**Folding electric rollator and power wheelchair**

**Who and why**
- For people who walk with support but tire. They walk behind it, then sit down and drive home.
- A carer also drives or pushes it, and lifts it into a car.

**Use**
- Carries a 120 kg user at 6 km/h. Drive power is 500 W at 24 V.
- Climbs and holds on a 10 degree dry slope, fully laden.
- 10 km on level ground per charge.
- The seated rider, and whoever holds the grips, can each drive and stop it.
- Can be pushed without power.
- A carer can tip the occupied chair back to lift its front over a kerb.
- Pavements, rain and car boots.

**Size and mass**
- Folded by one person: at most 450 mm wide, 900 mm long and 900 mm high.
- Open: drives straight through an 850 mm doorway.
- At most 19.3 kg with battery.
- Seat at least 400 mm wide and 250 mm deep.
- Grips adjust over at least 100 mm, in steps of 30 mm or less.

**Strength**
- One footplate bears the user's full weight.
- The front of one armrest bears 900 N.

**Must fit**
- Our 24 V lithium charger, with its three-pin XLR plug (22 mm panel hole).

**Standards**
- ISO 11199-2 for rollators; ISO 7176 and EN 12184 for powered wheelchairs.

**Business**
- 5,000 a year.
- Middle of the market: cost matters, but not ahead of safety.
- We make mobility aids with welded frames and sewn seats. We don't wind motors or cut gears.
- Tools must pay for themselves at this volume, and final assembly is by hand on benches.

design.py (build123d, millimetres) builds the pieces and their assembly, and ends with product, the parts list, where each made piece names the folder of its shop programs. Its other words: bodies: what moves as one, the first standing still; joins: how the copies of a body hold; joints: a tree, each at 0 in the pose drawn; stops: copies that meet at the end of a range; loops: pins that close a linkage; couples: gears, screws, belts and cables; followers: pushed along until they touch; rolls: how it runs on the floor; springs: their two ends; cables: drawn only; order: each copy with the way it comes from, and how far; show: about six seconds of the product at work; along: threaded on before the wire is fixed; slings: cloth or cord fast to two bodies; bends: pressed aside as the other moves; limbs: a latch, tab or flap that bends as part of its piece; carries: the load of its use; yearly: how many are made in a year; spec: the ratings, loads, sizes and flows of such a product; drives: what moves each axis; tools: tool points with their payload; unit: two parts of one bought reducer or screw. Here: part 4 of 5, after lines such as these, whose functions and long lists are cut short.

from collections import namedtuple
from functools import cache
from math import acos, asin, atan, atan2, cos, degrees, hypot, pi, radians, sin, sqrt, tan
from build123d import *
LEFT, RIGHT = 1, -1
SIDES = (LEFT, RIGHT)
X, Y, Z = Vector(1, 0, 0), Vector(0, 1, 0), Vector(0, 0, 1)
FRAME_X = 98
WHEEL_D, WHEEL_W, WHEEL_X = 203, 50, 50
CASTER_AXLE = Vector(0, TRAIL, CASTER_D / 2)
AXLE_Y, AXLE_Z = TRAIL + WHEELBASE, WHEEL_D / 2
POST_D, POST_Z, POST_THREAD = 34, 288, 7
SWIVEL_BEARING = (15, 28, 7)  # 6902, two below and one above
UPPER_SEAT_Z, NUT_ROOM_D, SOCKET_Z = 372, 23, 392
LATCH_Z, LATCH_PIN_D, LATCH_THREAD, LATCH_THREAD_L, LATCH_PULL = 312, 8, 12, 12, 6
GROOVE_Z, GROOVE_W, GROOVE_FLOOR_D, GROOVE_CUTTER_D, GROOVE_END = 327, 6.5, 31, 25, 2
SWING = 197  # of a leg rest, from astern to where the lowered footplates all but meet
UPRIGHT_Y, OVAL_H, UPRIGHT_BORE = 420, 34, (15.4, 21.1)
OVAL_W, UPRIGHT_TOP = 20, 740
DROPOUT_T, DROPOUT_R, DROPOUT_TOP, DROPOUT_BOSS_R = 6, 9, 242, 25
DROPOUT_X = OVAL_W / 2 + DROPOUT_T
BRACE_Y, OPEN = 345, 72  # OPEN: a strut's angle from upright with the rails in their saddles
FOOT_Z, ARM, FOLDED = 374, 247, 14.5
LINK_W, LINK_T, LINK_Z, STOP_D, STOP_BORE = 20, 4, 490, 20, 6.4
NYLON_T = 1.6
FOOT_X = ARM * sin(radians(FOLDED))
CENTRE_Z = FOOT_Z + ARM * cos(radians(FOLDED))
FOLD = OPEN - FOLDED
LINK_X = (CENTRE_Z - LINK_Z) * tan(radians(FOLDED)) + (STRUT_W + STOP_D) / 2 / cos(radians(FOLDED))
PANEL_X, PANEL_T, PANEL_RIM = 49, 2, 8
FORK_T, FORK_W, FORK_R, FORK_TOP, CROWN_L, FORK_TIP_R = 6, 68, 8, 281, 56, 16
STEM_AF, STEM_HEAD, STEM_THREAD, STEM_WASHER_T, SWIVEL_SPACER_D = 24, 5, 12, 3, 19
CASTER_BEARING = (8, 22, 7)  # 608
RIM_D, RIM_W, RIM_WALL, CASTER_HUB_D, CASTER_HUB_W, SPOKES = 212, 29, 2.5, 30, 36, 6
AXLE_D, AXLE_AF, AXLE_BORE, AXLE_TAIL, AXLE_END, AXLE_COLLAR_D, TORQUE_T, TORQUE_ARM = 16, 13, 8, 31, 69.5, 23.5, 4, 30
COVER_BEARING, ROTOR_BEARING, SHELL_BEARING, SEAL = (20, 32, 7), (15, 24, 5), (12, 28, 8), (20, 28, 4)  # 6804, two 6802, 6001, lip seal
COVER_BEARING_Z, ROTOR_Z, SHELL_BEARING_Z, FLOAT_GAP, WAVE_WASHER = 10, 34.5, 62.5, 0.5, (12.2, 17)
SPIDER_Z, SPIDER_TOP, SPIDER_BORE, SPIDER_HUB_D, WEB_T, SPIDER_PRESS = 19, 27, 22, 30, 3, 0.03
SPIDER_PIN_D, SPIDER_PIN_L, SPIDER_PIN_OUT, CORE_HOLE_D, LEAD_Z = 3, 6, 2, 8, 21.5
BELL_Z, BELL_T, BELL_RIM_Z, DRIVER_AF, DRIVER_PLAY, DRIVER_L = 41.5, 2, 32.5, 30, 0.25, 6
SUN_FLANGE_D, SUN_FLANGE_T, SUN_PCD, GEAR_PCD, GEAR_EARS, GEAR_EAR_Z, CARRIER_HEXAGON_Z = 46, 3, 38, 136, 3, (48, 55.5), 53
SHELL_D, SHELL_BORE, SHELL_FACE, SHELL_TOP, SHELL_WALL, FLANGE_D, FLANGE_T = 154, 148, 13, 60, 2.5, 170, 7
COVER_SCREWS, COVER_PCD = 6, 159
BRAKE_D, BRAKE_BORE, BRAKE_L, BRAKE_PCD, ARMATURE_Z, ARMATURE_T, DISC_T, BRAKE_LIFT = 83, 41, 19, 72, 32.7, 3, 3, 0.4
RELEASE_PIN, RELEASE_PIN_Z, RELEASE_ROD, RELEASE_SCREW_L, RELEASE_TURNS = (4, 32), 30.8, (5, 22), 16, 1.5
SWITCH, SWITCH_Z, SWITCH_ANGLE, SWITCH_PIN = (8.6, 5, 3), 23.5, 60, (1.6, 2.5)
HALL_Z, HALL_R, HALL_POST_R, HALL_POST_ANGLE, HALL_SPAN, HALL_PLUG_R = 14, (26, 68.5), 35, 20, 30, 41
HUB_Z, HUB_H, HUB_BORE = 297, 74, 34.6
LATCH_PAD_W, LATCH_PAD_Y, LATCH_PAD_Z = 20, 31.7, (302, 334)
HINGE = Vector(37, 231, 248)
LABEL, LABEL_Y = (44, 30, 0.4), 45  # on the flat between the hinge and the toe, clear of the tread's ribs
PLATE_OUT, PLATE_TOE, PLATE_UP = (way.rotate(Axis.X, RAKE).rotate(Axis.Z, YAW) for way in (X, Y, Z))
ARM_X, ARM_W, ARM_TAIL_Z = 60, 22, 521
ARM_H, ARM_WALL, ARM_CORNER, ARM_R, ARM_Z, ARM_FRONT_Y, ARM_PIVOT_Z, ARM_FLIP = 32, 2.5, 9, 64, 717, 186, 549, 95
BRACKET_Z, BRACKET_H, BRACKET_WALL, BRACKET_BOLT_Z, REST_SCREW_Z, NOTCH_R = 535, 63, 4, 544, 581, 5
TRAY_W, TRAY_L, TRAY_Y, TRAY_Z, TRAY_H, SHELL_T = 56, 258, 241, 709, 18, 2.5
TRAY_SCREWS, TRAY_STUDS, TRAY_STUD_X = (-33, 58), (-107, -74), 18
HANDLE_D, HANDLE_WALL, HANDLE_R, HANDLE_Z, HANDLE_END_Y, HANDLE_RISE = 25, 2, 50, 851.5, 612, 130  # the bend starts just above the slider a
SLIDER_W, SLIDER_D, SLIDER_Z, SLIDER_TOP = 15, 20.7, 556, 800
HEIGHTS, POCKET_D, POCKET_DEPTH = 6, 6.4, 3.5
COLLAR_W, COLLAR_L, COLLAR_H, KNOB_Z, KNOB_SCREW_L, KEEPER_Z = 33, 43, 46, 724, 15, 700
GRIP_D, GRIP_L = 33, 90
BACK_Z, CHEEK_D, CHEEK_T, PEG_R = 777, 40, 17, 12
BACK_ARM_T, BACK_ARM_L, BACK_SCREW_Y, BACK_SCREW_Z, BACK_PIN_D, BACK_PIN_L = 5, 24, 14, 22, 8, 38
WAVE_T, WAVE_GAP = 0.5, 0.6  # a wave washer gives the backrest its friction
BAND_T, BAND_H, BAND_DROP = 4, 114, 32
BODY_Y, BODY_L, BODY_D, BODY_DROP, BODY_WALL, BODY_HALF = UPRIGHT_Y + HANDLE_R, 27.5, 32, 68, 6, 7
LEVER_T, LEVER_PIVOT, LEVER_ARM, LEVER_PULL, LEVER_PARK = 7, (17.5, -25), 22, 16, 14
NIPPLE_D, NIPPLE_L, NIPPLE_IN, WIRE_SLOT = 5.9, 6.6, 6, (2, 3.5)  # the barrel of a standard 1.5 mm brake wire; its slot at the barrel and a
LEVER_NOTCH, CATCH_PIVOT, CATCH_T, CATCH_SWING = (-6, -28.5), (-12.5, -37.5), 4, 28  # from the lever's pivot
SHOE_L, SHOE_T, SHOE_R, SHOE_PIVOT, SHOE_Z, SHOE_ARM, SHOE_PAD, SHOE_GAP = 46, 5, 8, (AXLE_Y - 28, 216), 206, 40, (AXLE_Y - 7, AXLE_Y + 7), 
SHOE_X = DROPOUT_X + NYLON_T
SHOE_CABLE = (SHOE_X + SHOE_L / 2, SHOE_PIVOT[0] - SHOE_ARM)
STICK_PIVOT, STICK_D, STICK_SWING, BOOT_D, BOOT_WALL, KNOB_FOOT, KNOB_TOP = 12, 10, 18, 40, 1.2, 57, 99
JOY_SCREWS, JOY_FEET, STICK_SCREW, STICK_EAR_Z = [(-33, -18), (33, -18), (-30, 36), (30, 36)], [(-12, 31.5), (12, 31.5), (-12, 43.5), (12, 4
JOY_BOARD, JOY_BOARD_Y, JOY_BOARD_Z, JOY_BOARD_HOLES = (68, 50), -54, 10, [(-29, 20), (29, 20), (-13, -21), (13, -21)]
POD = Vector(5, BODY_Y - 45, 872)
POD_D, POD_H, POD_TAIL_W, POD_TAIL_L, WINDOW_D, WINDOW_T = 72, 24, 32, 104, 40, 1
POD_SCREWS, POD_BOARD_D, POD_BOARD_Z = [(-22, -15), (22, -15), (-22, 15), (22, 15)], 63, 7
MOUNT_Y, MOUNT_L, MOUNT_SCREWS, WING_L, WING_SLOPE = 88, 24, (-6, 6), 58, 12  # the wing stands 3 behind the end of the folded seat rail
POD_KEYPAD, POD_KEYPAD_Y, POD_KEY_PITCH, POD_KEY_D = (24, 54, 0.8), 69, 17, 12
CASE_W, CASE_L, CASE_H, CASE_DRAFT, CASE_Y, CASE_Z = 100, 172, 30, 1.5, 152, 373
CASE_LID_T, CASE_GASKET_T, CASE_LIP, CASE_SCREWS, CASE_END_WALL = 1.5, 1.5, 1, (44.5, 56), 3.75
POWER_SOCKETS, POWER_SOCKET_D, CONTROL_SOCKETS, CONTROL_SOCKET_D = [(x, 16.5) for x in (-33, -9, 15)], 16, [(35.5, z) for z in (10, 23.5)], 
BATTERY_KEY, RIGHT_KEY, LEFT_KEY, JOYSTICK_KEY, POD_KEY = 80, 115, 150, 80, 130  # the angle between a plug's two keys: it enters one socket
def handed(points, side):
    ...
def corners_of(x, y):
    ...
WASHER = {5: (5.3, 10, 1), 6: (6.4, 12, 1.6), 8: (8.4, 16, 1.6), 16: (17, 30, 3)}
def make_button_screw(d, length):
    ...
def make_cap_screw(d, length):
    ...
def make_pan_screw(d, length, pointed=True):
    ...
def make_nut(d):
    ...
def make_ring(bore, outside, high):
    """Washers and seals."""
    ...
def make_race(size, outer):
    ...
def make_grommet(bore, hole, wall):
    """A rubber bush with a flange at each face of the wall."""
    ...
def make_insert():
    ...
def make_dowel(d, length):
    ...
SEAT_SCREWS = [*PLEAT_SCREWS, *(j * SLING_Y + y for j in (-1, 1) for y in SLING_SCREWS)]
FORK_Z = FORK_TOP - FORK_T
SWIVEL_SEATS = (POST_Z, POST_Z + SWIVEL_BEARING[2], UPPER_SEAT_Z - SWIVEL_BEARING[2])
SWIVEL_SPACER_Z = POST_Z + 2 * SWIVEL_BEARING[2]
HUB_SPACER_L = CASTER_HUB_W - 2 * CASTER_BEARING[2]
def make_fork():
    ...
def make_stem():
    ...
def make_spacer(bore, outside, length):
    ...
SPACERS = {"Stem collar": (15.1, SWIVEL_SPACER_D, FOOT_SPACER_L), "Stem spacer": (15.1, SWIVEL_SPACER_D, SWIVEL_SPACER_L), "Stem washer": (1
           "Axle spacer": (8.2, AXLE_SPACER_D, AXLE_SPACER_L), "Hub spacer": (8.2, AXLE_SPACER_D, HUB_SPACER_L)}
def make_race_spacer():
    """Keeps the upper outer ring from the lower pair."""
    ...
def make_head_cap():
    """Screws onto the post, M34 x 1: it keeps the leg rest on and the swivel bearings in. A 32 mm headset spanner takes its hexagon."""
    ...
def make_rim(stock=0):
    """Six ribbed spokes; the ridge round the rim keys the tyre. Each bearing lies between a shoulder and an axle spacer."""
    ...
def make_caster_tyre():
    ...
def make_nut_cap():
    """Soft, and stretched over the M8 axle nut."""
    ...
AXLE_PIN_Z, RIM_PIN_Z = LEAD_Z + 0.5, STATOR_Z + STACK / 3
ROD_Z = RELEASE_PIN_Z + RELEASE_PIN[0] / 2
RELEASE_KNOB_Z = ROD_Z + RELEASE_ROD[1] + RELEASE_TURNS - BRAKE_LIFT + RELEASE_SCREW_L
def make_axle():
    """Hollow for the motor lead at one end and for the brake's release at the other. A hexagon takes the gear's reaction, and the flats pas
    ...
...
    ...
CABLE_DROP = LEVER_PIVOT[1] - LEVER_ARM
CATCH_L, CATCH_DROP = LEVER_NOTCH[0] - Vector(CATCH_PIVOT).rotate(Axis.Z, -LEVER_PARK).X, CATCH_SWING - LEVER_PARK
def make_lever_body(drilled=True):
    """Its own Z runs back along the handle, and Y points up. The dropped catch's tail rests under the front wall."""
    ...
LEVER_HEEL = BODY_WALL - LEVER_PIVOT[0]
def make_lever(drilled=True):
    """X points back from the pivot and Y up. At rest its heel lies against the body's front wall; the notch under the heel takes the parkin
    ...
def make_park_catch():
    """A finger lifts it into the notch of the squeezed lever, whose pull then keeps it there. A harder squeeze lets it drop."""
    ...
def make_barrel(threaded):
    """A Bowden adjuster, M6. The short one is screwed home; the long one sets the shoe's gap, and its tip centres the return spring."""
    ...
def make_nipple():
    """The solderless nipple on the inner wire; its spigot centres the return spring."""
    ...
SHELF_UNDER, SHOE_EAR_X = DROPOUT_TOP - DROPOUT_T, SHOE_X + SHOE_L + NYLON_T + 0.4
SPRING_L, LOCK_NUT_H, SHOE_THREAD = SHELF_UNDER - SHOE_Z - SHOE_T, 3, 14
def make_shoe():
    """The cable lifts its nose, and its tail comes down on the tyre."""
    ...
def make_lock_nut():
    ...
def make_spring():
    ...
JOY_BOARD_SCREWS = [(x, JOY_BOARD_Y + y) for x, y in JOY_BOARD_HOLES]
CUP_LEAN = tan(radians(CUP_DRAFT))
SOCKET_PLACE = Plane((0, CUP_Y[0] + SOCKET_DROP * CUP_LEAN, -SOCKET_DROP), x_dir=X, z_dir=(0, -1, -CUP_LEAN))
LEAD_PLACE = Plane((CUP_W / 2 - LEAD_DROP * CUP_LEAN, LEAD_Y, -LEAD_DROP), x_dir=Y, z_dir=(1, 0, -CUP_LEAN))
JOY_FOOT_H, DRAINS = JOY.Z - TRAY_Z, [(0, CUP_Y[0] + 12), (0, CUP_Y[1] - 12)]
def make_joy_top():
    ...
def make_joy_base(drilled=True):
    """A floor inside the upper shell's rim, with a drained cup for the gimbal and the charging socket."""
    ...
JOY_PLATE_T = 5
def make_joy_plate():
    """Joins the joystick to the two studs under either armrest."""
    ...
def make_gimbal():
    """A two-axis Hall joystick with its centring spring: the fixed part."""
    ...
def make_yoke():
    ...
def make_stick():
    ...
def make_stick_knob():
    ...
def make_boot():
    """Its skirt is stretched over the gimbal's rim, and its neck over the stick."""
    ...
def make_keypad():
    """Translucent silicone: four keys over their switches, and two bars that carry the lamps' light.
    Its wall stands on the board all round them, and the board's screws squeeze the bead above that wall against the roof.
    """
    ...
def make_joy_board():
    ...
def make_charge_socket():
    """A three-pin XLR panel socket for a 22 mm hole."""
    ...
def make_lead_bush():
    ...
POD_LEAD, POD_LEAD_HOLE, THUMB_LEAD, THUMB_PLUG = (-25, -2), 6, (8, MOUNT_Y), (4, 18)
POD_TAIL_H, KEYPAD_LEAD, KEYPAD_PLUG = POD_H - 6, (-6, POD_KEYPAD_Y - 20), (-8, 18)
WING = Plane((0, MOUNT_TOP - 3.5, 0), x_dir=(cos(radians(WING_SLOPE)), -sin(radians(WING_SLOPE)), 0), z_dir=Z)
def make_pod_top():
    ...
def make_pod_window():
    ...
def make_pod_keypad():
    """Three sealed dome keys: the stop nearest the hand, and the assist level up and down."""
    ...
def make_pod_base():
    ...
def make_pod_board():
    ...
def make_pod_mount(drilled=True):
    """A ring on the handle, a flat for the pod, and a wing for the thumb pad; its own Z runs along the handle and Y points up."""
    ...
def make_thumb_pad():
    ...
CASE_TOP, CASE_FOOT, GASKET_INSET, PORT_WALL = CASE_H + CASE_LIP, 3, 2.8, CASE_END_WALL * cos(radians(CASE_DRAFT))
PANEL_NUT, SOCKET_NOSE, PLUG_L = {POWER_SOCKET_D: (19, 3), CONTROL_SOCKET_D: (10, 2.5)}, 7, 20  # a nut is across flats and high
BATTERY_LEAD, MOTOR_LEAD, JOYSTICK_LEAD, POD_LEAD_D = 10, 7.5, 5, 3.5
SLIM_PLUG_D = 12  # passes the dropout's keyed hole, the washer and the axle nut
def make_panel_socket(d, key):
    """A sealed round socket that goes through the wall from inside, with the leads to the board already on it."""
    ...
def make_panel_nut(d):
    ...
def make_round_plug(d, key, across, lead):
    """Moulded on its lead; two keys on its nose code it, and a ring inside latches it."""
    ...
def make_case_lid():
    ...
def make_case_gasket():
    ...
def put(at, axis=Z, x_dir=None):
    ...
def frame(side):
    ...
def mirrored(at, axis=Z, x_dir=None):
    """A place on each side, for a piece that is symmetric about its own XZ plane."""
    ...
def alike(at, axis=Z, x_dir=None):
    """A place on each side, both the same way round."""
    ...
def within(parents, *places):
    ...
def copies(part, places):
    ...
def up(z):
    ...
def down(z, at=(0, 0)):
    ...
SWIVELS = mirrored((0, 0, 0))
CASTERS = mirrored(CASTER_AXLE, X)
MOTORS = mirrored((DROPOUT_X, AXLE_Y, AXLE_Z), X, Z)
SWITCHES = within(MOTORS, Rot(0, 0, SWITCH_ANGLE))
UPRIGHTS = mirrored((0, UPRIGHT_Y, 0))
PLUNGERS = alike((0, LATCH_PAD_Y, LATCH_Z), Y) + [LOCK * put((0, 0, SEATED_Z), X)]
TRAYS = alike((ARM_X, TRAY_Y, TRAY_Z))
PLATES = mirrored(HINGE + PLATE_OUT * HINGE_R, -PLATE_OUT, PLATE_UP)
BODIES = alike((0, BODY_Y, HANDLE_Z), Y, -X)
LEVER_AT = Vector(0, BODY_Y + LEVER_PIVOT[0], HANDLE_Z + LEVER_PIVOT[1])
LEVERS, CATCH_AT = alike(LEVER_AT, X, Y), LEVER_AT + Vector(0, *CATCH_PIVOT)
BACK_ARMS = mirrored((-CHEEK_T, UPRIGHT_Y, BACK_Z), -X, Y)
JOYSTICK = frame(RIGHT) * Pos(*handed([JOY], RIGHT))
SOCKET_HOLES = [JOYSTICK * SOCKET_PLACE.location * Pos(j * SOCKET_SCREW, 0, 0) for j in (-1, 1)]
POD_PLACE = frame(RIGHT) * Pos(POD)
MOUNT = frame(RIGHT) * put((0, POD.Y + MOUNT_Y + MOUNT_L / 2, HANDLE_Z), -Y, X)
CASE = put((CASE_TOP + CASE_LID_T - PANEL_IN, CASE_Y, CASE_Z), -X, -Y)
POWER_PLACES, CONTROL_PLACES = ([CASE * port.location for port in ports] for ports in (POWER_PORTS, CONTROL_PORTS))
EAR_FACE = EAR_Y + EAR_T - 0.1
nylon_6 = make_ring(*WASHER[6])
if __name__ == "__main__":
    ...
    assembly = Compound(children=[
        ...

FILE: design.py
        POWER_PLACES[2] * make_panel_socket(POWER_SOCKET_D, LEFT_KEY),  # Left motor socket-1
        *copies(make_panel_nut(POWER_SOCKET_D), POWER_PLACES),  # Power socket nut
        CONTROL_PLACES[0] * make_panel_socket(CONTROL_SOCKET_D, JOYSTICK_KEY),  # Joystick socket-1
        CONTROL_PLACES[1] * make_panel_socket(CONTROL_SOCKET_D, POD_KEY),  # Pod socket-1
        *copies(make_panel_nut(CONTROL_SOCKET_D), CONTROL_PLACES),  # Control socket nut
        POWER_PLACES[0] * up(SOCKET_NOSE) * make_round_plug(POWER_SOCKET_D, BATTERY_KEY, POWER_SOCKET_D, BATTERY_LEAD),  # Battery plug-1
        POWER_PLACES[1] * up(SOCKET_NOSE) * make_round_plug(POWER_SOCKET_D, RIGHT_KEY, SLIM_PLUG_D, MOTOR_LEAD),  # Right motor plug-1
        POWER_PLACES[2] * up(SOCKET_NOSE) * make_round_plug(POWER_SOCKET_D, LEFT_KEY, SLIM_PLUG_D, MOTOR_LEAD),  # Left motor plug-1
        CONTROL_PLACES[0] * up(SOCKET_NOSE) * make_round_plug(CONTROL_SOCKET_D, JOYSTICK_KEY, CONTROL_SOCKET_D, JOYSTICK_LEAD),  # Joystick plug-1
        CONTROL_PLACES[1] * up(SOCKET_NOSE) * make_round_plug(CONTROL_SOCKET_D, POD_KEY, CONTROL_SOCKET_D, POD_LEAD_D),  # Pod plug-1
        CASE * up(CASE_H) * make_case_gasket(),  # Case gasket-1
        CASE * up(CASE_TOP) * make_case_lid(),  # Case lid-1
        *copies(make_button_screw(4, 12), [CASE * Pos(*at, CASE_TOP + CASE_LID_T + PANEL_T) for at in corners_of(*CASE_SCREWS)]),  # Case screw
        # Casters
        *copies(make_fork(), alike((0, 0, 0))),  # Fork
        *copies(make_stem(), within(SWIVELS, up(FORK_Z))),  # Stem
        *copies(make_spacer(*SPACERS["Stem collar"]), within(SWIVELS, up(FORK_TOP))),  # Stem collar
        *copies(make_spacer(*SPACERS["Stem spacer"]), within(SWIVELS, up(SWIVEL_SPACER_Z))),  # Stem spacer
        *copies(make_race(SWIVEL_BEARING, False), within(SWIVELS, *map(up, SWIVEL_SEATS))),  # Swivel inner ring
        *copies(make_race(SWIVEL_BEARING, True), within(SWIVELS, *map(up, SWIVEL_SEATS))),  # Swivel outer ring
        *copies(make_race_spacer(), within(SWIVELS, up(SWIVEL_SPACER_Z))),  # Race spacer
        *copies(make_spacer(*SPACERS["Stem washer"]), within(SWIVELS, up(UPPER_SEAT_Z))),  # Stem washer
        *copies(make_nut(STEM_THREAD), within(SWIVELS, up(UPPER_SEAT_Z + STEM_WASHER_T))),  # Stem nut
        *copies(make_head_cap(), within(SWIVELS, up(POST_Z))),  # Head cap
        *copies(make_rim(), CASTERS),  # Caster rim
        *copies(make_caster_tyre(), CASTERS),  # Caster tyre
        *copies(make_race(CASTER_BEARING, False), within(CASTERS, up(HUB_SPACER_L / 2), down(-HUB_SPACER_L / 2))),  # Caster inner ring
        *copies(make_race(CASTER_BEARING, True), within(CASTERS, up(HUB_SPACER_L / 2), down(-HUB_SPACER_L / 2))),  # Caster outer ring
        *copies(make_spacer(*SPACERS["Hub spacer"]), within(CASTERS, up(-HUB_SPACER_L / 2))),  # Hub spacer
        *copies(make_spacer(*SPACERS["Axle spacer"]), within(CASTERS, up(CASTER_HUB_W / 2), down(-CASTER_HUB_W / 2))),  # Axle spacer
        *copies(make_button_screw(8, 80), within(CASTERS, up(FORK_W / 2))),  # Caster bolt
        *copies(make_nut(8), within(CASTERS, down(-FORK_W / 2))),  # Caster nut
        *copies(make_nut_cap(), within(CASTERS, down(-FORK_W / 2))),  # Nut cap
        # Hub motors
        *copies(make_axle(), MOTORS),  # Motor axle
        *copies(make_torque_arm(), MOTORS),  # Torque arm
        *copies(make_button_screw(4, 10), within(MOTORS, down(-DROPOUT_T, (TORQUE_ARM, 0)))),  # Torque screw
        *copies(make_ring(*WASHER[16]), within(MOTORS, down(-DROPOUT_T))),  # Axle washer
        *copies(make_nut(16), within(MOTORS, down(-DROPOUT_T - WASHER[16][2]))),  # Axle nut
        *copies(make_spider(), MOTORS),  # Stator spider
        *copies(make_dowel(SPIDER_PIN_D, SPIDER_PIN_L), within(MOTORS, put((-SPIDER_BORE / 2 - SPIDER_PIN_OUT, 0, AXLE_PIN_Z), X), put((-RIM_PIN_R, 0, RIM_PIN_Z), -X))),  # Spider pin
        *copies(make_core_bush(), within(MOTORS, put((AXLE_COLLAR_D / 2, 0, LEAD_Z), X))),  # Core bush
        *copies(make_stator(), MOTORS),  # Stator
        *copies(make_brake(), MOTORS),  # Holding brake
        *copies(make_armature(), MOTORS),  # Brake armature
        *copies(make_brake_disc(), MOTORS),  # Brake disc
        *copies(make_brake_switch(), SWITCHES),  # Brake switch
        *copies(make_dowel(*SWITCH_PIN), within(SWITCHES, down(ARMATURE_UNDER, (SWITCH_R, 0)))),  # Switch plunger
        *copies(make_dowel(*RELEASE_PIN), within(MOTORS, put((0, -RELEASE_PIN[1] / 2, RELEASE_PIN_Z), Y))),  # Release pin
        *copies(make_dowel(*RELEASE_ROD), within(MOTORS, up(ROD_Z))),  # Release rod
        *copies(make_release_knob(), within(MOTORS, up(RELEASE_KNOB_Z))),  # Freewheel knob
        *copies(make_button_screw(4, 10), within(MOTORS, *(down(SPIDER_Z, at) for at in BRAKE_SCREWS))),  # Brake screw
        *copies(make_hall_board(), within(MOTORS, up(HALL_Z))),  # Hall board
        *copies(make_pan_screw(3, 6, False), within(MOTORS, *(down(HALL_Z, at) for at in HALL_POSTS))),  # Hall screw
        *copies(make_race(COVER_BEARING, False), within(MOTORS, up(COVER_BEARING_Z))),  # Cover inner ring
        *copies(make_race(COVER_BEARING, True), within(MOTORS, up(COVER_BEARING_Z))),  # Cover outer ring
        *copies(make_race(SHELL_BEARING, False), within(MOTORS, up(SHELL_BEARING_Z))),  # Shell inner ring
        *copies(make_race(SHELL_BEARING, True), within(MOTORS, up(SHELL_BEARING_Z))),  # Shell outer ring
        *copies(make_ring(*WAVE_WASHER, FLOAT_GAP), within(MOTORS, up(SHELL_BEARING_Z - FLOAT_GAP))),  # Wave washer
        *copies(make_bell(), MOTORS),  # Rotor bell
        *copies(make_magnet_ring(), MOTORS),  # Magnet ring
        *copies(make_race(ROTOR_BEARING, False), within(MOTORS, up(ROTOR_Z), up(ROTOR_Z + ROTOR_BEARING[2]))),  # Rotor inner ring
        *copies(make_race(ROTOR_BEARING, True), within(MOTORS, up(ROTOR_Z), up(ROTOR_Z + ROTOR_BEARING[2]))),  # Rotor outer ring
        *copies(make_sun_gear(), MOTORS),  # Sun gear
        *copies(make_pan_screw(3, 5, False), within(MOTORS, *(down(BELL_Z, at) for at in SUN_SCREWS))),  # Sun screw
        *copies(make_planet_carrier(), MOTORS),  # Planet carrier
        *copies(make_ring_gear(), MOTORS),  # Ring gear
        *copies(make_button_screw(4, 10), within(MOTORS, *(Pos(*at, SHELL_TOP) for at in GEAR_SCREWS))),  # Gear screw
        *copies(make_shell(), MOTORS),  # Motor shell
        *copies(make_cover(), MOTORS),  # Motor cover
        *copies(make_ring(*SEAL), within(MOTORS, up(COVER_HUB_Z))),  # Lip seal
        *copies(make_cap_screw(4, 10), within(MOTORS, *(down(SHELL_FACE - 3, at) for at in COVER_HOLES))),  # Cover screw
        *copies(make_wheel_tyre(), MOTORS),  # Drive tyre
        # Leg rests
        *copies(make_hub(), alike((0, 0, HUB_Z))),  # Hanger hub
        *copies(make_latch_pad(), alike((0, 0, HUB_Z))),  # Latch pad
        *copies(make_swing_bush(), within(SWIVELS, down(HUB_Z), up(HUB_Z + HUB_H))),  # Swing bush
        frame(LEFT) * make_hanger(LEFT),  # Left hanger-1
        frame(RIGHT) * make_hanger(RIGHT),  # Right hanger-1
        *copies(make_hinge_block(), mirrored(HINGE, PLATE_UP, PLATE_OUT)),  # Hinge block
        *copies(make_button_screw(6, 16), alike((0, LATCH_PAD_Y, GROOVE_Z), Y)),  # Swing stop
        *copies(make_latch_body(), PLUNGERS),  # Latch body
        *copies(make_latch_pin(), PLUNGERS),  # Latch pin
        PLATES[0] * make_footplate(LEFT),  # Left footplate-1
        PLATES[1] * make_footplate(RIGHT),  # Right footplate-1
        *copies(make_foot_label(), [place * Pos(0, s * LABEL_Y, 0) for s, place in zip(SIDES, PLATES)]),  # Footplate label
        *copies(make_button_screw(6, 60), mirrored(HINGE + PLATE_TOE * EAR_FACE, PLATE_TOE, PLATE_OUT)),  # Footplate bolt
        *copies(make_nut(6), mirrored(HINGE - PLATE_TOE * EAR_FACE, -PLATE_TOE, PLATE_OUT)),  # Footplate nut
        # Armrests
        frame(LEFT) * Pos(0, UPRIGHT_Y, BRACKET_Z) * make_arm_bracket(LEFT),  # Left bracket-1
        frame(RIGHT) * Pos(0, UPRIGHT_Y, BRACKET_Z) * make_arm_bracket(RIGHT),  # Right bracket-1
        *copies(make_button_screw(6, 35), within(UPRIGHTS, put((-BRACKET_RING[0] / 2, 0, BRACKET_BOLT_Z), -X))),  # Bracket bolt
        *copies(make_nut(6), within(UPRIGHTS, put((BRACKET_RING[0] / 2, 0, BRACKET_BOLT_Z), X))),  # Bracket nut
        *copies(make_button_screw(5, 5), mirrored((ARM_X, UPRIGHT_Y + BRACKET_FACE, REST_SCREW_Z), -Y)),  # Rest screw
        *copies(make_button_screw(8, 45), within(UPRIGHTS, put((ARM_X + CHANNEL + BRACKET_WALL, 0, ARM_PIVOT_Z), X))),  # Armrest bolt
        *copies(make_nut(8), within(UPRIGHTS, put((ARM_X - CHANNEL - BRACKET_WALL, 0, ARM_PIVOT_Z), -X, Z))),  # Armrest nut
        *copies(make_arm_post(), alike((ARM_X, UPRIGHT_Y, 0))),  # Armrest post
        *copies(make_post_plug(), alike((ARM_X, UPRIGHT_Y, ARM_TAIL_Z), -Z) + alike((ARM_X, ARM_FRONT_Y, ARM_Z), -Y)),  # Post plug
        *copies(make_tray(), TRAYS),  # Armrest tray
        *copies(make_cushion(), within(TRAYS, up(TRAY_H))),  # Armrest cushion
        *copies(make_pan_screw(4.2, 45), within(TRAYS, *(down(ARM_Z - ARM_H / 2 - TRAY_Z, (0, y)) for y in TRAY_SCREWS))),  # Tray screw
        *copies(make_insert(), within(TRAYS, *(down(0, (TRAY_STUD_X, y)) for y in TRAY_STUDS))),  # Tray insert
        *copies(make_cap_screw(6, 12), [tray * down(z, (TRAY_STUD_X, y)) for y in TRAY_STUDS for tray, z in zip(TRAYS, (0, -JOY_PLATE_T))]),  # Stud screw
        # Handles and backrest
        *copies(make_collar(), within(UPRIGHTS, up(UPRIGHT_TOP))),  # Height collar
        *copies(make_button_screw(4, 12), within(UPRIGHTS, put((COLLAR_W / 2, 0, KEEPER_Z), X))),  # Keeper screw
        *copies(make_height_knob(), within(UPRIGHTS, put((POCKET_DEPTH - SLIDER_W / 2 - KNOB_SCREW_L, 0, KNOB_Z), -X))),  # Height knob
        *copies(make_slider(), UPRIGHTS),  # Handle slider
        *copies(make_handle(), alike((0, UPRIGHT_Y, 0))),  # Handle
        *copies(make_grip(), alike((0, HANDLE_END_Y + 4 - GRIP_L, HANDLE_Z), Y)),  # Grip
        *copies(make_cheek(), within(UPRIGHTS, *(put((0, 0, BACK_Z), X * j, Z) for j in (-1, 1)))),  # Backrest cheek
        *copies(make_back_arm(), BACK_ARMS),  # Backrest arm
        *copies(make_button_screw(4, 8), within(BACK_ARMS, Pos(PEG_R, 0, BACK_ARM_T))),  # Backrest peg
        *copies(make_back_pin(), within(BACK_ARMS, up(BACK_ARM_T + WAVE_GAP))),  # Backrest pin
        *copies(make_ring(*WASHER[8][:2], WAVE_T), within(BACK_ARMS, up(BACK_ARM_T))),  # Backrest washer
        *copies(make_button_screw(6, 12), within(BACK_ARMS, down(-2 * CHEEK_T))),  # Backrest screw
        up(BACK_Z) * make_backrest(),  # Backrest-1
        *copies(make_ring(*WASHER[5]), within(BACK_ARMS, *(Pos(BACK_SCREW_Y, j * BACK_SCREW_Z, BACK_ARM_T + BAND_T) for j in (-1, 1)))),  # Band washer
        *copies(make_button_screw(5, 10), within(BACK_ARMS, *(Pos(BACK_SCREW_Y, j * BACK_SCREW_Z, BACK_ARM_T + BAND_T + WASHER[5][2]) for j in (-1, 1)))),  # Band screw
        # Hand brakes
        *copies(make_lever_body(), BODIES),  # Lever body
        *copies(make_pan_screw(4.2, 9.5), [p for j in (-1, 1) for p in mirrored((j * (BODY_D / 2 + 0.2), BODY_Y + BODY_SCREW_Y, HANDLE_Z), j * X)]),  # Lever body screw
        *copies(make_barrel(BODY_WALL), within(BODIES, down(0, (0, CABLE_DROP)))),  # Lever adjuster
        *copies(make_lever(), LEVERS),  # Brake lever
        *copies(make_dowel(NIPPLE_D, NIPPLE_L), within(LEVERS, Pos(LEVER_HEEL + NIPPLE_IN, -LEVER_ARM, -NIPPLE_L / 2))),  # Lever nipple
        *copies(make_park_catch(), alike(CATCH_AT, X, Y.rotate(Axis.X, -CATCH_DROP))),  # Parking catch
        *copies(make_button_screw(4, 20), [p for at in (LEVER_AT, CATCH_AT) for p in mirrored(at + X * BODY_HALF, X)]),  # Lever bolt
        *copies(make_nut(4), [p for at in (LEVER_AT, CATCH_AT) for p in mirrored(at - X * BODY_HALF, -X)]),  # Lever nut
        *copies(make_shoe(), [frame(s) * Pos(s * (SHOE_X + SHOE_L / 2) - SHOE_L / 2, *SHOE_PIVOT) for s in SIDES]),  # Brake shoe
        *copies(nylon_6, [p for x in (DROPOUT_X, SHOE_EAR_X - NYLON_T) for p in mirrored((x, *SHOE_PIVOT), X)]),  # Shoe washer
        *copies(make_button_screw(6, 70), mirrored((SHOE_EAR_X + DROPOUT_T, *SHOE_PIVOT), X)),  # Shoe bolt
        *copies(make_nut(6), mirrored((OVAL_W / 2, *SHOE_PIVOT), -X)),  # Shoe nut
        *copies(make_nipple(), alike((*SHOE_CABLE, SHOE_Z))),  # Wire nipple
        *copies(make_spring(), alike((*SHOE_CABLE, SHOE_Z + SHOE_T))),  # Shoe spring
        *copies(make_barrel(SHOE_THREAD), alike((*SHOE_CABLE, DROPOUT_TOP + LOCK_NUT_H))),  # Shoe adjuster
        *copies(make_lock_nut(), alike((*SHOE_CABLE, DROPOUT_TOP))),  # Adjuster nut
        # Joystick
        JOYSTICK * make_joy_top(),  # Joystick top-1
        JOYSTICK * make_joy_base(),  # Joystick base-1

        *copies(make_pan_screw(2.9, 9.5), [JOYSTICK * down(z, at) for places, z in ((JOY_SCREWS, 0), (corners_of(STICK_SCREW, STICK_SCREW), STICK_EAR_Z - 2), (JOY_BOARD_SCREWS, JOY_BOARD_Z)) for at in places]),  # Joystick screw
        JOYSTICK * make_gimbal(),  # Gimbal-1
        JOYSTICK * up(STICK_PIVOT) * make_yoke(),  # Gimbal yoke-1
        JOYSTICK * make_stick(),  # Stick-1
        JOYSTICK * make_stick_knob(),  # Stick knob-1
        JOYSTICK * make_boot(),  # Boot-1
        JOYSTICK * make_keypad(),  # Keypad-1
        JOYSTICK * Pos(0, JOY_BOARD_Y, JOY_BOARD_Z) * make_joy_board(),  # Joystick board-1
        JOYSTICK * SOCKET_PLACE.location * make_charge_socket(),  # Charge socket-1
        *copies(make_pan_screw(3, 8, False), within(SOCKET_HOLES, up(1.5))),  # Socket screw
        *copies(make_nut(3), within(SOCKET_HOLES, down(-SHELL_T * (1 + CUP_LEAN)) * Rot(0, 0, 30))),  # Socket nut
        JOYSTICK * LEAD_PLACE.location * make_lead_bush(),  # Lead bush-1
        JOYSTICK * up(-JOY_FOOT_H - JOY_PLATE_T) * make_joy_plate(),  # Joystick plate-1
        *copies(make_pan_screw(4.2, 16), [JOYSTICK * down(-JOY_FOOT_H - JOY_PLATE_T, at) for at in JOY_FEET]),  # Joystick foot screw
        # Handle pod
        MOUNT * make_pod_mount(),  # Pod mount-1
        MOUNT * WING.location * put((WING_L - 12, 2.2 - MOUNT_L / 2 * tan(radians(0.6)), MOUNT_L / 2), (0, 1, tan(radians(0.6)))) * make_thumb_pad(),  # Thumb pad-1
        POD_PLACE * make_pod_base(),  # Pod base-1
        *copies(make_pan_screw(4.2, 16), [POD_PLACE * Pos(-POD.X, MOUNT_Y + y, SHELL_T) for y in MOUNT_SCREWS]),  # Pod mount screw
        POD_PLACE * Pos(*POD_LEAD) * make_grommet(POD_LEAD_D, POD_LEAD_HOLE, SHELL_T),  # Pod grommet-1
        POD_PLACE * up(POD_BOARD_Z) * make_pod_board(),  # Pod board-1
        POD_PLACE * make_pod_top(),  # Pod top-1
        POD_PLACE * up(POD_H - WINDOW_T) * make_pod_window(),  # Pod window-1
        POD_PLACE * Pos(0, POD_KEYPAD_Y, POD_TAIL_H) * make_pod_keypad(),  # Pod keypad-1
        *copies(make_pan_screw(2.9, 16), [POD_PLACE * down(0, at) for at in POD_SCREWS]),  # Pod screw
    ])


# The product

GOLD, BLACK, MOULDED, CLOTH = "#e0a030 paint", "#18181a paint", "#222224 plastic", "#1e1e20 fabric"
ALLOY, EXTRUDED, SHEET_ALLOY, DIE_CAST, STEEL, NYLON = "aluminium 6061-T6", "aluminium 6063-T6", "aluminium 5052-H32", "aluminium A380", "mild steel S235", "PA6-GF30"
SOFT_ALLOY = "aluminium 6061-T4"
MADE = [
    # Side frames, struts and hangers are welded, solution treated, quenched, straightened in their jigs and aged to T6, and only then bored, reamed and coated.
    (ALLOY, GOLD, ["Head tube", "Left arch", "Right arch", "Lower tube", "Upright", "Rear post", "Saddle pad", "Lock lug", "Hanger hub", "Latch pad", "Left hanger", "Right hanger", "Hinge block"]),
    (ALLOY, GOLD, ["Lug", "Shoe ear", "Head gusset", "Upright gusset"]),
    (SOFT_ALLOY, GOLD, ["Left dropout", "Right dropout"]),
    (ALLOY, BLACK, ["Strut", "Seat rail", "Foot sleeve", "Armrest post", "Handle", "Left bracket", "Right bracket"]),
    (EXTRUDED, BLACK, ["Bag carrier", "Height collar"]),
    (ALLOY, "#202024 anodised", ["Handle slider", "Head cap", "Brake shoe"]),
    (ALLOY, "aluminium", ["Stem collar", "Stem spacer", "Stem washer", "Race spacer", "Axle spacer", "Hub spacer", "Batten"]),
    (SHEET_ALLOY, BLACK, ["Fork", "Link", "Joystick plate", "Backrest arm"]),
    (SHEET_ALLOY, "aluminium", ["Case lid", "Belt plate"]),
    ("phosphor bronze", "bronze", ["Centre bush"]),
    (STEEL, BLACK, ["Saddle"]),
    (STEEL, "zinc steel", ["Torque arm"]),
    ("bolt steel 23MnB4", "zinc steel", ["Stem"]),
    ("steel C45", "zinc steel", ["Motor axle"]),
    ("stainless steel 304", "stainless steel", ["Shoe spring"]),
    (DIE_CAST, "aluminium", ["Stator spider", "Rotor bell", "Motor cover"]),
    (DIE_CAST, BLACK, ["Motor shell", "Lever body", "Brake lever", "Drive case"]),
    (NYLON, MOULDED, ["Tipping step", "Fold hook", "Backrest cheek", "Parking catch", "Pod mount", "Armrest tray"]),
    (NYLON, "#38383b plastic", ["Left footplate", "Right footplate"]),
    (NYLON, "#d8d8da plastic", ["Caster rim"]),
    ("acetal (POM)", MOULDED, ["Pivot bush", "Swing bush", "Fold stop"]),
    ("PP", MOULDED, ["Bag panel", "Carrier cap"]),
    ("ASA", MOULDED, ["Joystick top", "Joystick base", "Pod base"]),
    ("ASA", "#45464a plastic", ["Pod top"]),
    ("PC", "clear", ["Pod window"]),
    ("TPE", "#2a2a2c rubber", ["Stick knob", "Tube plug", "Post plug", "Nut cap"]),
    ("rubber NR", "#3a3a3d rubber", ["Caster tyre", "Drive tyre"]),
    ("rubber EPDM", "black rubber", ["Boot"]),
    ("rubber EPDM", "#2a2a2c rubber", ["Grip"]),
    ("foam", "black rubber", ["Case gasket"]),  # closed-cell EPDM
    ("silicone", "#55565a rubber", ["Keypad"]),
    ("foam", "#2a2a2c rubber", ["Armrest cushion"]),
    ("fabric", CLOTH, ["Seat sling", "Seat quilt", "Seat pleat", "Pleat quilt", "Belt", "Belt tail", "Bag front", "Bag floor", "Bag flap", "Bag rear", "Battery pocket", "Pocket floor", "Backrest"]),
    ("FR4", "green plastic", ["Drive board", "Hall board", "Joystick board", "Pod board"]),
]
BRIGHT_STANDARD = {
    "ISO7380 M8x60": ["Centre bolt"], "ISO7380 M6x70": ["Saddle bolt", "Shoe bolt"], "ISO7380 M5x5": ["Rest screw"], "ISO7380 M5x40": ["Carrier bolt"], "ISO7380 M5x8": ["Panel screw"],
    "ISO7380 M4x10": ["Brake screw", "Torque screw", "Gear screw"], "ISO7380 M4x12": ["Case screw", "Keeper screw"], "ISO7380 M6x16": ["Swing stop"], "ISO7380 M4x8": ["Hook screw", "Backrest peg"],
    "ISO7380 M5x20": ["Step bolt"], "ISO7380 M6x10": ["Saddle screw"], "ISO7380 M6x60": ["Footplate bolt"], "ISO7045 M3x5": ["Sun screw"],
    "ISO4762 M4x10": ["Cover screw"], "ISO7045 M3x6": ["Drive board screw", "Hall screw"], "TAPPING 2.9x9.5": ["Joystick screw"], "TAPPING 2.9x16": ["Pod screw"],
    "ISO7040 M5": ["Step nut", "Carrier nut"], "ISO7040 M8": ["Centre nut", "Caster nut"], "ISO7040 M12": ["Stem nut"], "ISO7040 M6": ["Shoe nut", "Footplate nut", "Saddle nut"],
    "ISO10511 M16x1.5": ["Axle nut"], "ISO7089 M16": ["Axle washer"], "ISO4032 M3": ["Socket nut"], "ISO4035 M6": ["Adjuster nut"], "TAPPING 4.2x13": ["Carrier screw"],
}
PLAIN_STANDARD = {
    "NYLON M8": ["Centre washer"], "DIN137 M8": ["Backrest washer"], "NYLON M6": ["Shoe washer", "Link washer"], "INSERT M6x8": ["Tray insert"],
    "ISO2338 3x6": ["Spider pin"], "ISO2338 4x32": ["Release pin"], "ISO2338 5x22": ["Release rod"],
    "BEARING 6902": ["Swivel inner ring", "Swivel outer ring"], "BEARING 608": ["Caster inner ring", "Caster outer ring"],
    "BEARING 6804": ["Cover inner ring", "Cover outer ring"], "BEARING 6001": ["Shell inner ring", "Shell outer ring"], "BEARING 6802": ["Rotor inner ring", "Rotor outer ring"],
}
BLACK_STANDARD = {
    "ISO4762 M8x100": ["Foot bolt"], "ISO7380 M8x80": ["Caster bolt"], "ISO7380 M6x35": ["Link bolt", "Bracket bolt"], "ISO7380 M8x45": ["Armrest bolt"], "ISO7380 M6x12": ["Backrest screw"],
    "ISO7380 M5x10": ["Band screw"], "ISO7380 M4x20": ["Lever bolt"], "ISO4762 M6x12": ["Stud screw"], "ISO7040 M8": ["Foot nut", "Armrest nut"], "ISO7040 M6": ["Link nut", "Bracket nut"],
    "ISO10511 M4": ["Lever nut"], "ISO7089 M5": ["Seat washer", "Cloth washer", "Band washer"], "ISO7380 M5x16": ["Seat screw"], "TAPPING 4.2x16": ["Cloth screw", "Pod mount screw", "Joystick foot screw"],
    "TAPPING 4.2x9.5": ["Lever body screw"], "TAPPING 4.2x45": ["Tray screw"], "ISO7045 M3x8": ["Socket screw"],
}


def thread(male, d, pitch, start, end, at=(0, 0)):
    return {"male": male, "d": d, "pitch": pitch, "from": [*at, start], "to": [*at, end]}


def unit(name, material, finish, grams, *threads):
    return {"bought": name, "material": material, "finish": finish, "grams": grams, **({"threads": list(threads)} if threads else {})}


MOTOR = "frameless brushless outer-rotor motor 24 V 250 W, 139 x 21, 3.2 N m at 785 rpm"
REDUCER = "planetary reducer 5:1, open gear set 130 x 10, module 1, 30 N m, greased"
HOLDING_BRAKE = "spring-applied electromagnetic brake 24 V 10 W, 3.2 N m, 83 x 19, with hand release and release monitor switch"
PLUNGER, STICK_UNIT = "index plunger M12x1.5, pin 8, with spring", "two-axis Hall joystick 5 V with centring spring"
POWER_POLES = {"Battery": "two poles of 40 A, coding A", "Right motor": "three poles of 20 A and nine of 1 A, coding B", "Left motor": "three poles of 20 A and nine of 1 A, coding C"}
CONTROL_POLES = {"Joystick": "five poles of 3 A, coding A", "Pod": "four poles of 3 A, coding B"}
UNITS = {
    "Stator": unit(MOTOR, "electrical steel M400-50A", "copper", 600),
    "Magnet ring": unit(MOTOR, STEEL, "steel", 270),
    "Sun gear": unit(REDUCER, "sintered steel", "steel", 45, *(thread(False, 3, 0.5, BELL_TOP, BELL_TOP + SUN_FLANGE_T, at) for at in SUN_SCREWS)),
    "Planet carrier": unit(REDUCER, STEEL, "steel", 200),
    "Ring gear": unit(REDUCER, "sintered steel", "steel", 165, *(thread(False, 4, 0.7, *GEAR_EAR_Z[::-1], at) for at in GEAR_SCREWS)),
    "Holding brake": unit(HOLDING_BRAKE, STEEL, "blackened steel", 290, *(thread(False, 4, 0.7, WEB_TOP, WEB_TOP + 9, at) for at in BRAKE_SCREWS)),
    "Brake armature": unit(HOLDING_BRAKE, STEEL, "steel", 95),
    "Brake disc": unit(HOLDING_BRAKE, "bakelite", "brown plastic", 15),
    "Brake switch": unit(HOLDING_BRAKE, NYLON, MOULDED, 0.3),
    "Switch plunger": unit(HOLDING_BRAKE, "acetal (POM)", "#c0281e plastic", 0.01),
    "Freewheel knob": unit("lobed hand screw M6x16 with a nylon locking patch", STEEL, "#c0281e plastic", 9, thread(True, 6, 1, 0, -RELEASE_SCREW_L)),
    "Wave washer": unit("wave washer 12.2 x 17, 1.2 high when free, 60 N at 0.5", "spring steel", "steel", 0.2) | {"flexible": True},
    "Lip seal": unit("radial lip seal 20 x 28 x 4 NBR", "rubber NBR", "black rubber", 2),
    "Battery": unit("lithium-ion battery pack 24 V 6 Ah, 7S2P of 20 A cells, 40 A, with its own fuse, protection board, thermistor and keyed socket", "ABS", MOULDED, 1400),
    **{f"{lead} socket": unit(f"sealed round panel socket M16x1, {poles}, with leads", NYLON, MOULDED, 12, thread(True, POWER_SOCKET_D, 1, SOCKET_NOSE, -2)) for lead, poles in POWER_POLES.items()},
    "Power socket nut": unit("panel nut M16x1", "brass C360", "chrome", 3, thread(False, POWER_SOCKET_D, 1, 0, PANEL_NUT[POWER_SOCKET_D][1])),
    **{f"{lead} socket": unit(f"sealed round panel socket M8x0.5, {poles}, with leads", NYLON, MOULDED, 4, thread(True, CONTROL_SOCKET_D, 0.5, SOCKET_NOSE, -2)) for lead, poles in CONTROL_POLES.items()},
    "Control socket nut": unit("panel nut M8x0.5", "brass C360", "chrome", 1, thread(False, CONTROL_SOCKET_D, 0.5, 0, PANEL_NUT[CONTROL_SOCKET_D][1])),
    "Battery plug": unit(f"moulded plug, {POWER_POLES['Battery']}, on a lead of 2 x 4 mm2", "PVC", MOULDED, 10),
    **{f"{lead} plug": unit(f"moulded hub-motor plug, {POWER_POLES[lead]}", "PVC", MOULDED, 6) for lead in ("Right motor", "Left motor")},
    **{f"{lead} plug": unit(f"moulded plug, {poles}", "PVC", MOULDED, 2) for lead, poles in CONTROL_POLES.items()},
    "Heat pad": unit("thermal gap pad 3.5 mm, 3 W/mK", "silicone", "grey rubber", 25),
    "Footplate label": unit("self-adhesive label 44 x 30, printed on its back: do not stand here, swing back before getting in or out", "PC", "#e8c020 plastic", 0.6),
    "Latch body": unit(PLUNGER, STEEL, "zinc steel", 12, thread(True, LATCH_THREAD, 1.5, 0, -LATCH_THREAD_L)),
    "Latch pin": unit(PLUNGER, "stainless steel 303", MOULDED, 14),
    "Height knob": unit("lobed hand screw M6x15", STEEL, MOULDED, 12, thread(True, 6, 1, 0, -KNOB_SCREW_L)),
    "Backrest pin": unit("binding post M6, 8 x 38", STEEL, "blackened steel", 13, thread(False, 6, 1, -BACK_PIN_L, 16 - BACK_PIN_L)),
    "Lever adjuster": unit("Bowden adjuster M6, short", "brass C360", "chrome", 4, thread(True, 6, 1, 0, -BODY_WALL)),
    "Shoe adjuster": unit("Bowden adjuster M6, long", "brass C360", "chrome", 6, thread(True, 6, 1, 0, -SHOE_THREAD)),
    "Lever nipple": unit("barrel nipple 5.9 x 6.6, cast on a 1.5 mm inner wire", "zinc", "zinc steel", 1.2),
    "Wire nipple": unit("solderless nipple for 1.5 mm inner wire", "brass C360", "chrome", 4),
    "Gimbal": unit(STICK_UNIT, NYLON, MOULDED, 45),
    "Gimbal yoke": unit(STICK_UNIT, "acetal (POM)", MOULDED, 2),
    "Stick": unit(STICK_UNIT, "stainless steel 303", "steel", 25),
    "Charge socket": unit("XLR three-pin panel socket 29.4 V 2 A", NYLON, "#101012 plastic", 12),
    "Lead bush": unit("strain-relief bush for a 5 mm lead, 9 mm hole", "rubber EPDM", "black rubber", 2),
    "Pod grommet": unit("grommet for a 3.5 mm lead, 6 mm hole", "rubber EPDM", "black rubber", 0.3),
    "Core bush": unit("flanged cable bush for an 8 mm hole", "silicone", "grey rubber", 0.2),
    "Thumb pad": unit("capacitive touch pad 5 V, 18 mm, self-adhesive", "PC", "#303440 plastic", 2),
    "Pod keypad": unit("sealed membrane keypad, three keys, self-adhesive, with a four-way tail", "PET", "#303440 plastic", 2),
    "Belt adjuster": unit("three-bar slide for 38 mm webbing", "acetal (POM)", MOULDED, 9),
    "Buckle tongue": unit("side-release buckle 38 mm, tongue", "acetal (POM)", MOULDED, 9),
    "Buckle socket": unit("side-release buckle 38 mm, socket", "acetal (POM)", MOULDED, 12),
}
PIECES = {name: {"folder": name.lower().replace(" ", "_"), "material": material, "finish": finish} for material, finish, names in MADE for name in names}
PIECES |= {name: {"bought": size} for size, names in PLAIN_STANDARD.items() for name in names}
PIECES |= {name: {"bought": size, "finish": "zinc steel"} for size, names in BRIGHT_STANDARD.items() for name in names}
PIECES |= {name: {"bought": size, "finish": "blackened steel"} for size, names in BLACK_STANDARD.items() for name in names}
PIECES |= UNITS
PIECES["Head tube"]["threads"] = [thread(True, POST_D, 1, POST_Z, POST_Z + POST_THREAD)]
PIECES["Head cap"]["threads"] = [thread(False, POST_D, 1, 0, POST_THREAD)]

NAME = {LEFT: "left", RIGHT: "right"}
PER_SIDE = dict.fromkeys(["Lug", "Head gusset", "Upright gusset", "Saddle screw", "Step bolt", "Step nut", "Pivot bush", "Tube plug", "Link washer", "Fold stop", "Cloth washer", "Cloth screw", "Carrier bolt", "Carrier nut", "Panel screw",
                          "Caster inner ring", "Caster outer ring", "Axle spacer", "Spider pin", "Hall screw", "Rotor inner ring", "Rotor outer ring", "Swing bush", "Post plug", "Tray screw", "Tray insert",
                          "Stud screw", "Backrest cheek", "Band washer", "Band screw", "Lever body screw", "Lever bolt", "Lever nut", "Shoe washer"], 2)
PER_SIDE |= {"Seat screw": len(SEAT_SCREWS), "Seat washer": len(SEAT_SCREWS), "Swivel inner ring": 3, "Swivel outer ring": 3, "Brake screw": 3, "Sun screw": 3, "Gear screw": GEAR_EARS, "Cover screw": COVER_SCREWS}


def one(side, name, k=0):
    """That side's copy of a piece; a name in lower case is a piece that has a left and a right hand."""
    return f"{NAME[side].title()} {name}-1" if name[0].islower() else f"{name}-{2 * k + (1 if side == LEFT else 2)}"


def of(side, *names):
    return [one(side, name, k) for name in names for k in range(PER_SIDE.get(name, 1))]


def numbered(name, last, first=1):
    return [f"{name}-{k}" for k in range(first, last + 1)]


def at_side(side, x, y, z):
    return [side * (FRAME_X + x), y, z]


def bodies_of(s):
    n = NAME[s]
    return {
        f"{n} frame": of(s, "Head tube", "arch", "Lower tube", "Upright", "Rear post", "Head gusset", "Upright gusset", "dropout", "Shoe ear", "Lug", "Saddle pad", "Saddle", "Saddle screw", "Tipping step", "Step bolt", "Step nut", "Foot bolt", "Foot nut",
                         "Fold stop", "Saddle bolt", "Saddle nut", "Bag carrier", "Carrier bolt", "Carrier nut", "Carrier cap", "Carrier screw", "Bag panel", "Panel screw", "Swivel outer ring", "Race spacer", "Head cap", "Motor axle", "Torque arm",
                         "Torque screw", "Axle washer", "Axle nut", "Stator spider", "Spider pin", "Core bush", "Stator", "Holding brake", "Brake switch", "Brake screw", "Hall board", "Hall screw", "Cover inner ring",
                         "Rotor inner ring", "Planet carrier", "Wave washer", "Shell inner ring", "bracket",
                         "Bracket bolt", "Bracket nut", "Rest screw", "Armrest bolt", "Armrest nut", "Height collar", "Keeper screw", "Shoe washer", "Shoe bolt", "Shoe nut", "Shoe spring", "Shoe adjuster", "Adjuster nut"),
        f"{n} strut": of(s, "Strut", "Seat rail", "Foot sleeve", "Pivot bush", "Centre bush", "Tube plug", "Link washer", "Link bolt", "Link nut", "Batten", "Seat washer", "Seat screw", "Belt", "Belt plate", "Belt tail",
                         "Cloth washer", "Cloth screw"),
        f"{n} link": of(s, "Link"),
        f"{n} fork": of(s, "Fork", "Stem", "Stem collar", "Stem spacer", "Swivel inner ring", "Stem washer", "Stem nut", "Caster inner ring", "Hub spacer", "Axle spacer", "Caster bolt", "Caster nut", "Nut cap"),
        f"{n} caster": of(s, "Caster rim", "Caster tyre", "Caster outer ring"),
        f"{n} wheel": of(s, "Motor shell", "Ring gear", "Gear screw", "Motor cover", "Lip seal", "Cover screw", "Drive tyre", "Cover outer ring", "Shell outer ring"),
        f"{n} rotor": of(s, "Rotor bell", "Magnet ring", "Rotor outer ring", "Sun gear", "Sun screw", "Brake disc"),
        f"{n} armature": of(s, "Brake armature", "Switch plunger", "Release pin", "Release rod"),
        f"{n} freewheel knob": of(s, "Freewheel knob"),
        f"{n} hanger": of(s, "Hanger hub", "Latch pad", "Swing bush", "hanger", "Hinge block", "Swing stop", "Latch body"),
        f"{n} latch pin": of(s, "Latch pin"),
        f"{n} footplate": of(s, "footplate", "Footplate label", "Footplate bolt", "Footplate nut"),
        f"{n} armrest": of(s, "Armrest post", "Post plug", "Armrest tray", "Armrest cushion", "Tray screw", "Tray insert", "Stud screw"),
        f"{n} knob": of(s, "Height knob"),
        f"{n} handle": of(s, "Handle slider", "Handle", "Grip", "Backrest cheek", "Backrest pin", "Backrest washer", "Backrest screw", "Lever body", "Lever body screw", "Lever adjuster", "Lever bolt", "Lever nut"),
        f"{n} backrest arm": of(s, "Backrest arm", "Backrest peg", "Band washer", "Band screw"),
        f"{n} lever": of(s, "Brake lever", "Lever nipple"),
        f"{n} catch": of(s, "Parking catch"),
        f"{n} shoe": of(s, "Brake shoe", "Wire nipple"),
    }


SLINGS, QUILTS = ["Seat sling-1", "Seat pleat-1", "Seat sling-2"], ["Seat quilt-1", "Pleat quilt-1", "Seat quilt-2"]
SEAT_CLOTHS, BAG_CLOTHS = SLINGS + QUILTS, ["Bag front-1", "Bag floor-1", "Bag rear-1", "Bag flap-1"]
PLUGS = {f"{lead} plug-1": f"{lead} socket-1" for lead in POWER_POLES | CONTROL_POLES}
BODY_LIST = bodies_of(RIGHT) | bodies_of(LEFT) | {"yoke": ["Gimbal yoke-1"], "stick": ["Stick-1", "Stick knob-1"], "lock pin": ["Latch pin-3"]}
BODY_LIST["right frame"] += ["Lock lug-1", "Latch body-3"]
BODY_LIST["left frame"] += ["Battery pocket-1", "Pocket floor-1", "Battery-1"]
BODY_LIST["left strut"] += ["Centre bolt-1", "Centre washer-1", "Centre nut-1", *SEAT_CLOTHS, "Belt adjuster-1", "Buckle tongue-1"]
BODY_LIST["right strut"] += ["Buckle socket-1"]
BODY_LIST["left link"] += ["Fold hook-1", *numbered("Hook screw", 2)]
BODY_LIST["right backrest arm"] += ["Backrest-1"]
BODY_LIST["right armrest"] += ["Joystick top-1", "Joystick base-1", *numbered("Joystick screw", 12), "Gimbal-1", "Boot-1", "Keypad-1", "Joystick board-1", "Charge socket-1", *numbered("Socket screw", 2), *numbered("Socket nut", 2),
                               "Lead bush-1", "Joystick plate-1", *numbered("Joystick foot screw", 4)]
BODY_LIST["right handle"] += ["Pod mount-1", "Thumb pad-1", "Pod base-1", "Pod grommet-1", *numbered("Pod mount screw", 2), "Pod board-1", "Pod top-1", "Pod window-1", "Pod keypad-1", *numbered("Pod screw", 4)]


def joins_of(s):
    pairs = {
        "weld": [("arch", "Head tube"), ("Lower tube", "Head tube"), ("Lower tube", "Rear post"), ("Rear post", "arch"), ("Upright", "arch"), ("dropout", "arch"), ("dropout", "Rear post"),  # TIG
                 ("Head gusset", "arch"), ("Head gusset", "Lower tube"), ("Upright gusset", "arch"), ("Upright gusset", "Upright"), ("Shoe ear", "dropout"), ("Lug", "Lower tube"), ("Saddle pad", "arch"),
                 ("Seat rail", "Strut"), ("Foot sleeve", "Strut"), ("hanger", "Hanger hub"), ("Latch pad", "Hanger hub"), ("Latch pad", "hanger"), ("Hinge block", "hanger")],
        "press": [("Caster outer ring", "Caster rim"), ("Nut cap", "Caster nut"), ("Stator spider", "Motor axle"), ("Rotor outer ring", "Rotor bell"), ("Cover outer ring", "Motor cover"),
                  ("Shell outer ring", "Motor shell"), ("Lip seal", "Motor cover"), ("Swing bush", "Hanger hub"), ("Tray insert", "Armrest tray"), ("Pivot bush", "Foot sleeve"), ("Centre bush", "Strut"),
                  ("Tube plug", "Seat rail"), ("Post plug", "Armrest post")],
        "glue": [("Footplate label", "footplate"), ("Core bush", "Motor axle"), ("Stator", "Stator spider"), ("Magnet ring", "Rotor bell"), ("Drive tyre", "Motor shell"), ("Armrest cushion", "Armrest tray"), ("Handle slider", "Handle"), ("Grip", "Handle")],
        "overmould": [("Caster tyre", "Caster rim")],
        "sew": [("Belt tail", "Belt")],
    }
    joins = [[copy, one(s, host), how] for how, some in pairs.items() for guest, host in some for copy in of(s, guest)]
    return joins + [[one(s, "Spider pin", k), one(s, host), "press"] for k, host in enumerate(("Motor axle", "Stator spider"))]


# The head caps, and every machine screw without a nylon-insert nut, go in with threadlocker
# Each motor cover lies on liquid gasket, and each motor lead is potted in its axle
JOINS = joins_of(LEFT) + joins_of(RIGHT) + [
    ["Lock lug-1", "Right arch-1", "weld"], *([plug, socket, "press"] for plug, socket in PLUGS.items()),
    *([a, b, "sew"] for a, b in (*zip(SLINGS, SLINGS[1:]), *zip(QUILTS, QUILTS[1:]), *zip(QUILTS, SLINGS), *zip(BAG_CLOTHS, BAG_CLOTHS[1:3]))),
    # Each half of the belt is one length of webbing, and the left one is threaded through its slide
    ["Belt adjuster-1", "Belt-1", "sew"], ["Buckle tongue-1", "Belt tail-1", "sew"], ["Buckle socket-1", "Belt tail-2", "sew"],
    *([cloth, panel, "sew"] for cloth in BAG_CLOTHS for panel in numbered("Bag panel", 2)), ["Battery pocket-1", "Bag panel-1", "sew"], ["Pocket floor-1", "Bag panel-1", "sew"],
    ["Pocket floor-1", "Battery pocket-1", "sew"], ["Battery-1", "Pocket floor-1", "rests"],
    ["Stick knob-1", "Stick-1", "press"], ["Lead bush-1", "Joystick base-1", "snap"], ["Pod grommet-1", "Pod base-1", "snap"], ["Thumb pad-1", "Pod mount-1", "glue"], ["Pod window-1", "Pod top-1", "glue"],
    ["Pod keypad-1", "Pod top-1", "glue"], ["Heat pad-1", "Drive case-1", "glue"]]
KNOB_TURNS = 4


def joints_of(s):
    n, opened = NAME[s], {"fold": FOLD}

    def joint(name, on, moves, at, axis, kind="hinge", **more):
        return {"name": f"{n} {name}", "type": kind, "on": f"{n} {on}", "moves": f"{n} {moves}", "at": at_side(s, *at), "axis": list(axis), **more}

    return [
        joint("drive", "frame", "wheel", (WHEEL_X, AXLE_Y, AXLE_Z), X),
        joint("rotor", "frame", "rotor", (DROPOUT_X + ROTOR_Z, AXLE_Y, AXLE_Z), X),
        joint("freewheel", "frame", "freewheel knob", (DROPOUT_X + AXLE_END, AXLE_Y, AXLE_Z), -s * X, "screw", pitch=1, range=[0, 360 * RELEASE_TURNS]),
        # The brake's own springs press its armature on the disc
        joint("armature", "frame", "armature", (DROPOUT_X + ARMATURE_Z, AXLE_Y, AXLE_Z), -s * X, "slide", range=[0, BRAKE_LIFT], holds_by=of(s, "Brake armature", "Holding brake")),
        joint("swivel", "frame", "fork", (0, 0, POST_Z), Z, after=opened),
        joint("caster", "fork", "caster", CASTER_AXLE, X),
        joint("link", "frame", "link", (LINK_X - FRAME_X, BRACE_Y, LINK_Z), Y),
        joint("latch", "hanger", "latch pin", (0, LATCH_PAD_Y, LATCH_Z), Y, "slide", range=[0, LATCH_PULL], holds_by=of(s, "Latch pin", "Latch body")),
        # The leg rests swing forward once the chair is open, and back before it is folded.
        joint("leg rest", "frame", "hanger", (0, 0, HUB_Z + HUB_H / 2), -s * Z, range=[0, SWING], after=opened | {f"{n} latch": LATCH_PULL}, holds_by=of(s, "Latch pin", "Head tube")),
        joint("footplate", "hanger", "footplate", HINGE, s * handed([PLATE_TOE], s)[0], range=[0, 90], holds_by=of(s, "footplate", "Hinge block")),
        joint("armrest", "frame", "armrest", (ARM_X, UPRIGHT_Y, ARM_PIVOT_Z), -X, range=[0, ARM_FLIP], after=opened, holds_by="hand"),
        joint("height knob", "frame", "knob", (-COLLAR_W / 2, UPRIGHT_Y, KNOB_Z), -s * X, "screw", pitch=1, range=[0, 360 * KNOB_TURNS]),
        # The handles are set with the chair open, and go down before it is folded.
        # The handle stays at the six heights at which the hand screw finds a pocket
        joint("handle", "frame", "handle", (0, UPRIGHT_Y, KNOB_Z), Z, "slide", range=[0, HANDLE_RISE], after=opened | {f"{n} height knob": 360 * KNOB_TURNS}, holds_by=of(s, "Height knob", "Handle slider")),
        joint("backrest", "handle", "backrest arm", (-CHEEK_T, UPRIGHT_Y, BACK_Z), X, range=[0, 180], after=opened, holds_by=[one(s, "Backrest arm"), one(s, "Backrest washer")]),
        joint("brake lever", "handle", "lever", LEVER_AT, X, range=[0, LEVER_PULL], holds_by="hand"),
        joint("parking catch", "handle", "catch", CATCH_AT, X, range=[0, CATCH_SWING], after={f"{n} brake lever": LEVER_PULL}, holds_by=of(s, "Parking catch", "Brake lever")),
        # The shoe meets the tyre at a third of the lever's stroke; the rest stretches the cable and squeezes the tread
        joint("brake shoe", "frame", "shoe", (SHOE_CABLE[0], *SHOE_PIVOT), -X),
    ]


JOINTS = [
    # A plunger on the right frame snaps into the right rail as it lands in its saddle, and locks the chair open; the elastic strap holds it shut.
    {"name": "fold lock", "type": "slide", "on": "right frame", "moves": "lock pin", "at": list(PLUNGERS[2].position), "axis": [RIGHT, 0, 0], "range": [0, LATCH_PULL], "holds_by": ["Latch pin-3", "Latch body-3"]},
    {"name": "fold", "type": "hinge", "on": "right frame", "moves": "left strut", "at": [-FOOT_X, BRACE_Y, FOOT_Z], "axis": [0, 1, 0], "range": [0, FOLD], "after": {"fold lock": LATCH_PULL},
     "holds_by": ["Latch pin-3", "Seat rail-2"]},
    {"name": "centre bolt", "type": "hinge", "on": "left strut", "moves": "right strut", "at": [0, BRACE_Y, CENTRE_Z], "axis": [0, 1, 0]},
    {"name": "left foot", "type": "hinge", "on": "right strut", "moves": "left frame", "at": [FOOT_X, BRACE_Y, FOOT_Z], "axis": [0, 1, 0]},
    *joints_of(RIGHT), *joints_of(LEFT),
    # The gimbal's own spring centres the stick
    *({"name": name, "type": "hinge", "on": on, "moves": moves, "at": list((JOYSTICK * up(STICK_PIVOT)).position), "axis": list(axis), "range": [-STICK_SWING, STICK_SWING], "holds_by": pair}
      for name, on, moves, axis, pair in (("stick forward", "right armrest", "yoke", X, ["Gimbal yoke-1", "Gimbal-1"]), ("stick sideways", "yoke", "stick", Y, ["Stick-1", "Gimbal yoke-1"]))),
]


def stops_of(s):
    meetings = [("leg rest", (0, SWING), "Swing stop", "Head tube"), ("footplate", (0, 90), "footplate", "Hinge block"), ("armrest", (0, ARM_FLIP), "Armrest post", "bracket"),
                ("handle", (0, HANDLE_RISE), "Handle slider", "Keeper screw"), ("backrest", (0, 180), "Backrest peg", "Backrest cheek"), ("brake lever", (0,), "Brake lever", "Lever body"),
                ("parking catch", (0,), "Parking catch", "Lever body"), ("armature", (0,), "Brake armature", "Brake disc"), ("armature", (BRAKE_LIFT,), "Brake armature", "Holding brake")]
    return [{"joint": f"{NAME[s]} {joint}", "at": at, "between": [one(s, a), one(s, b)]} for joint, ends, a, b in meetings for at in ends]


def step(names, way=None, travel=40):
    return {"put": [names] if isinstance(names, str) else names, **({"from": list(way), "travel": travel} if way else {})}


def group(name, *steps):
    return {"group": name, "steps": list(steps)}
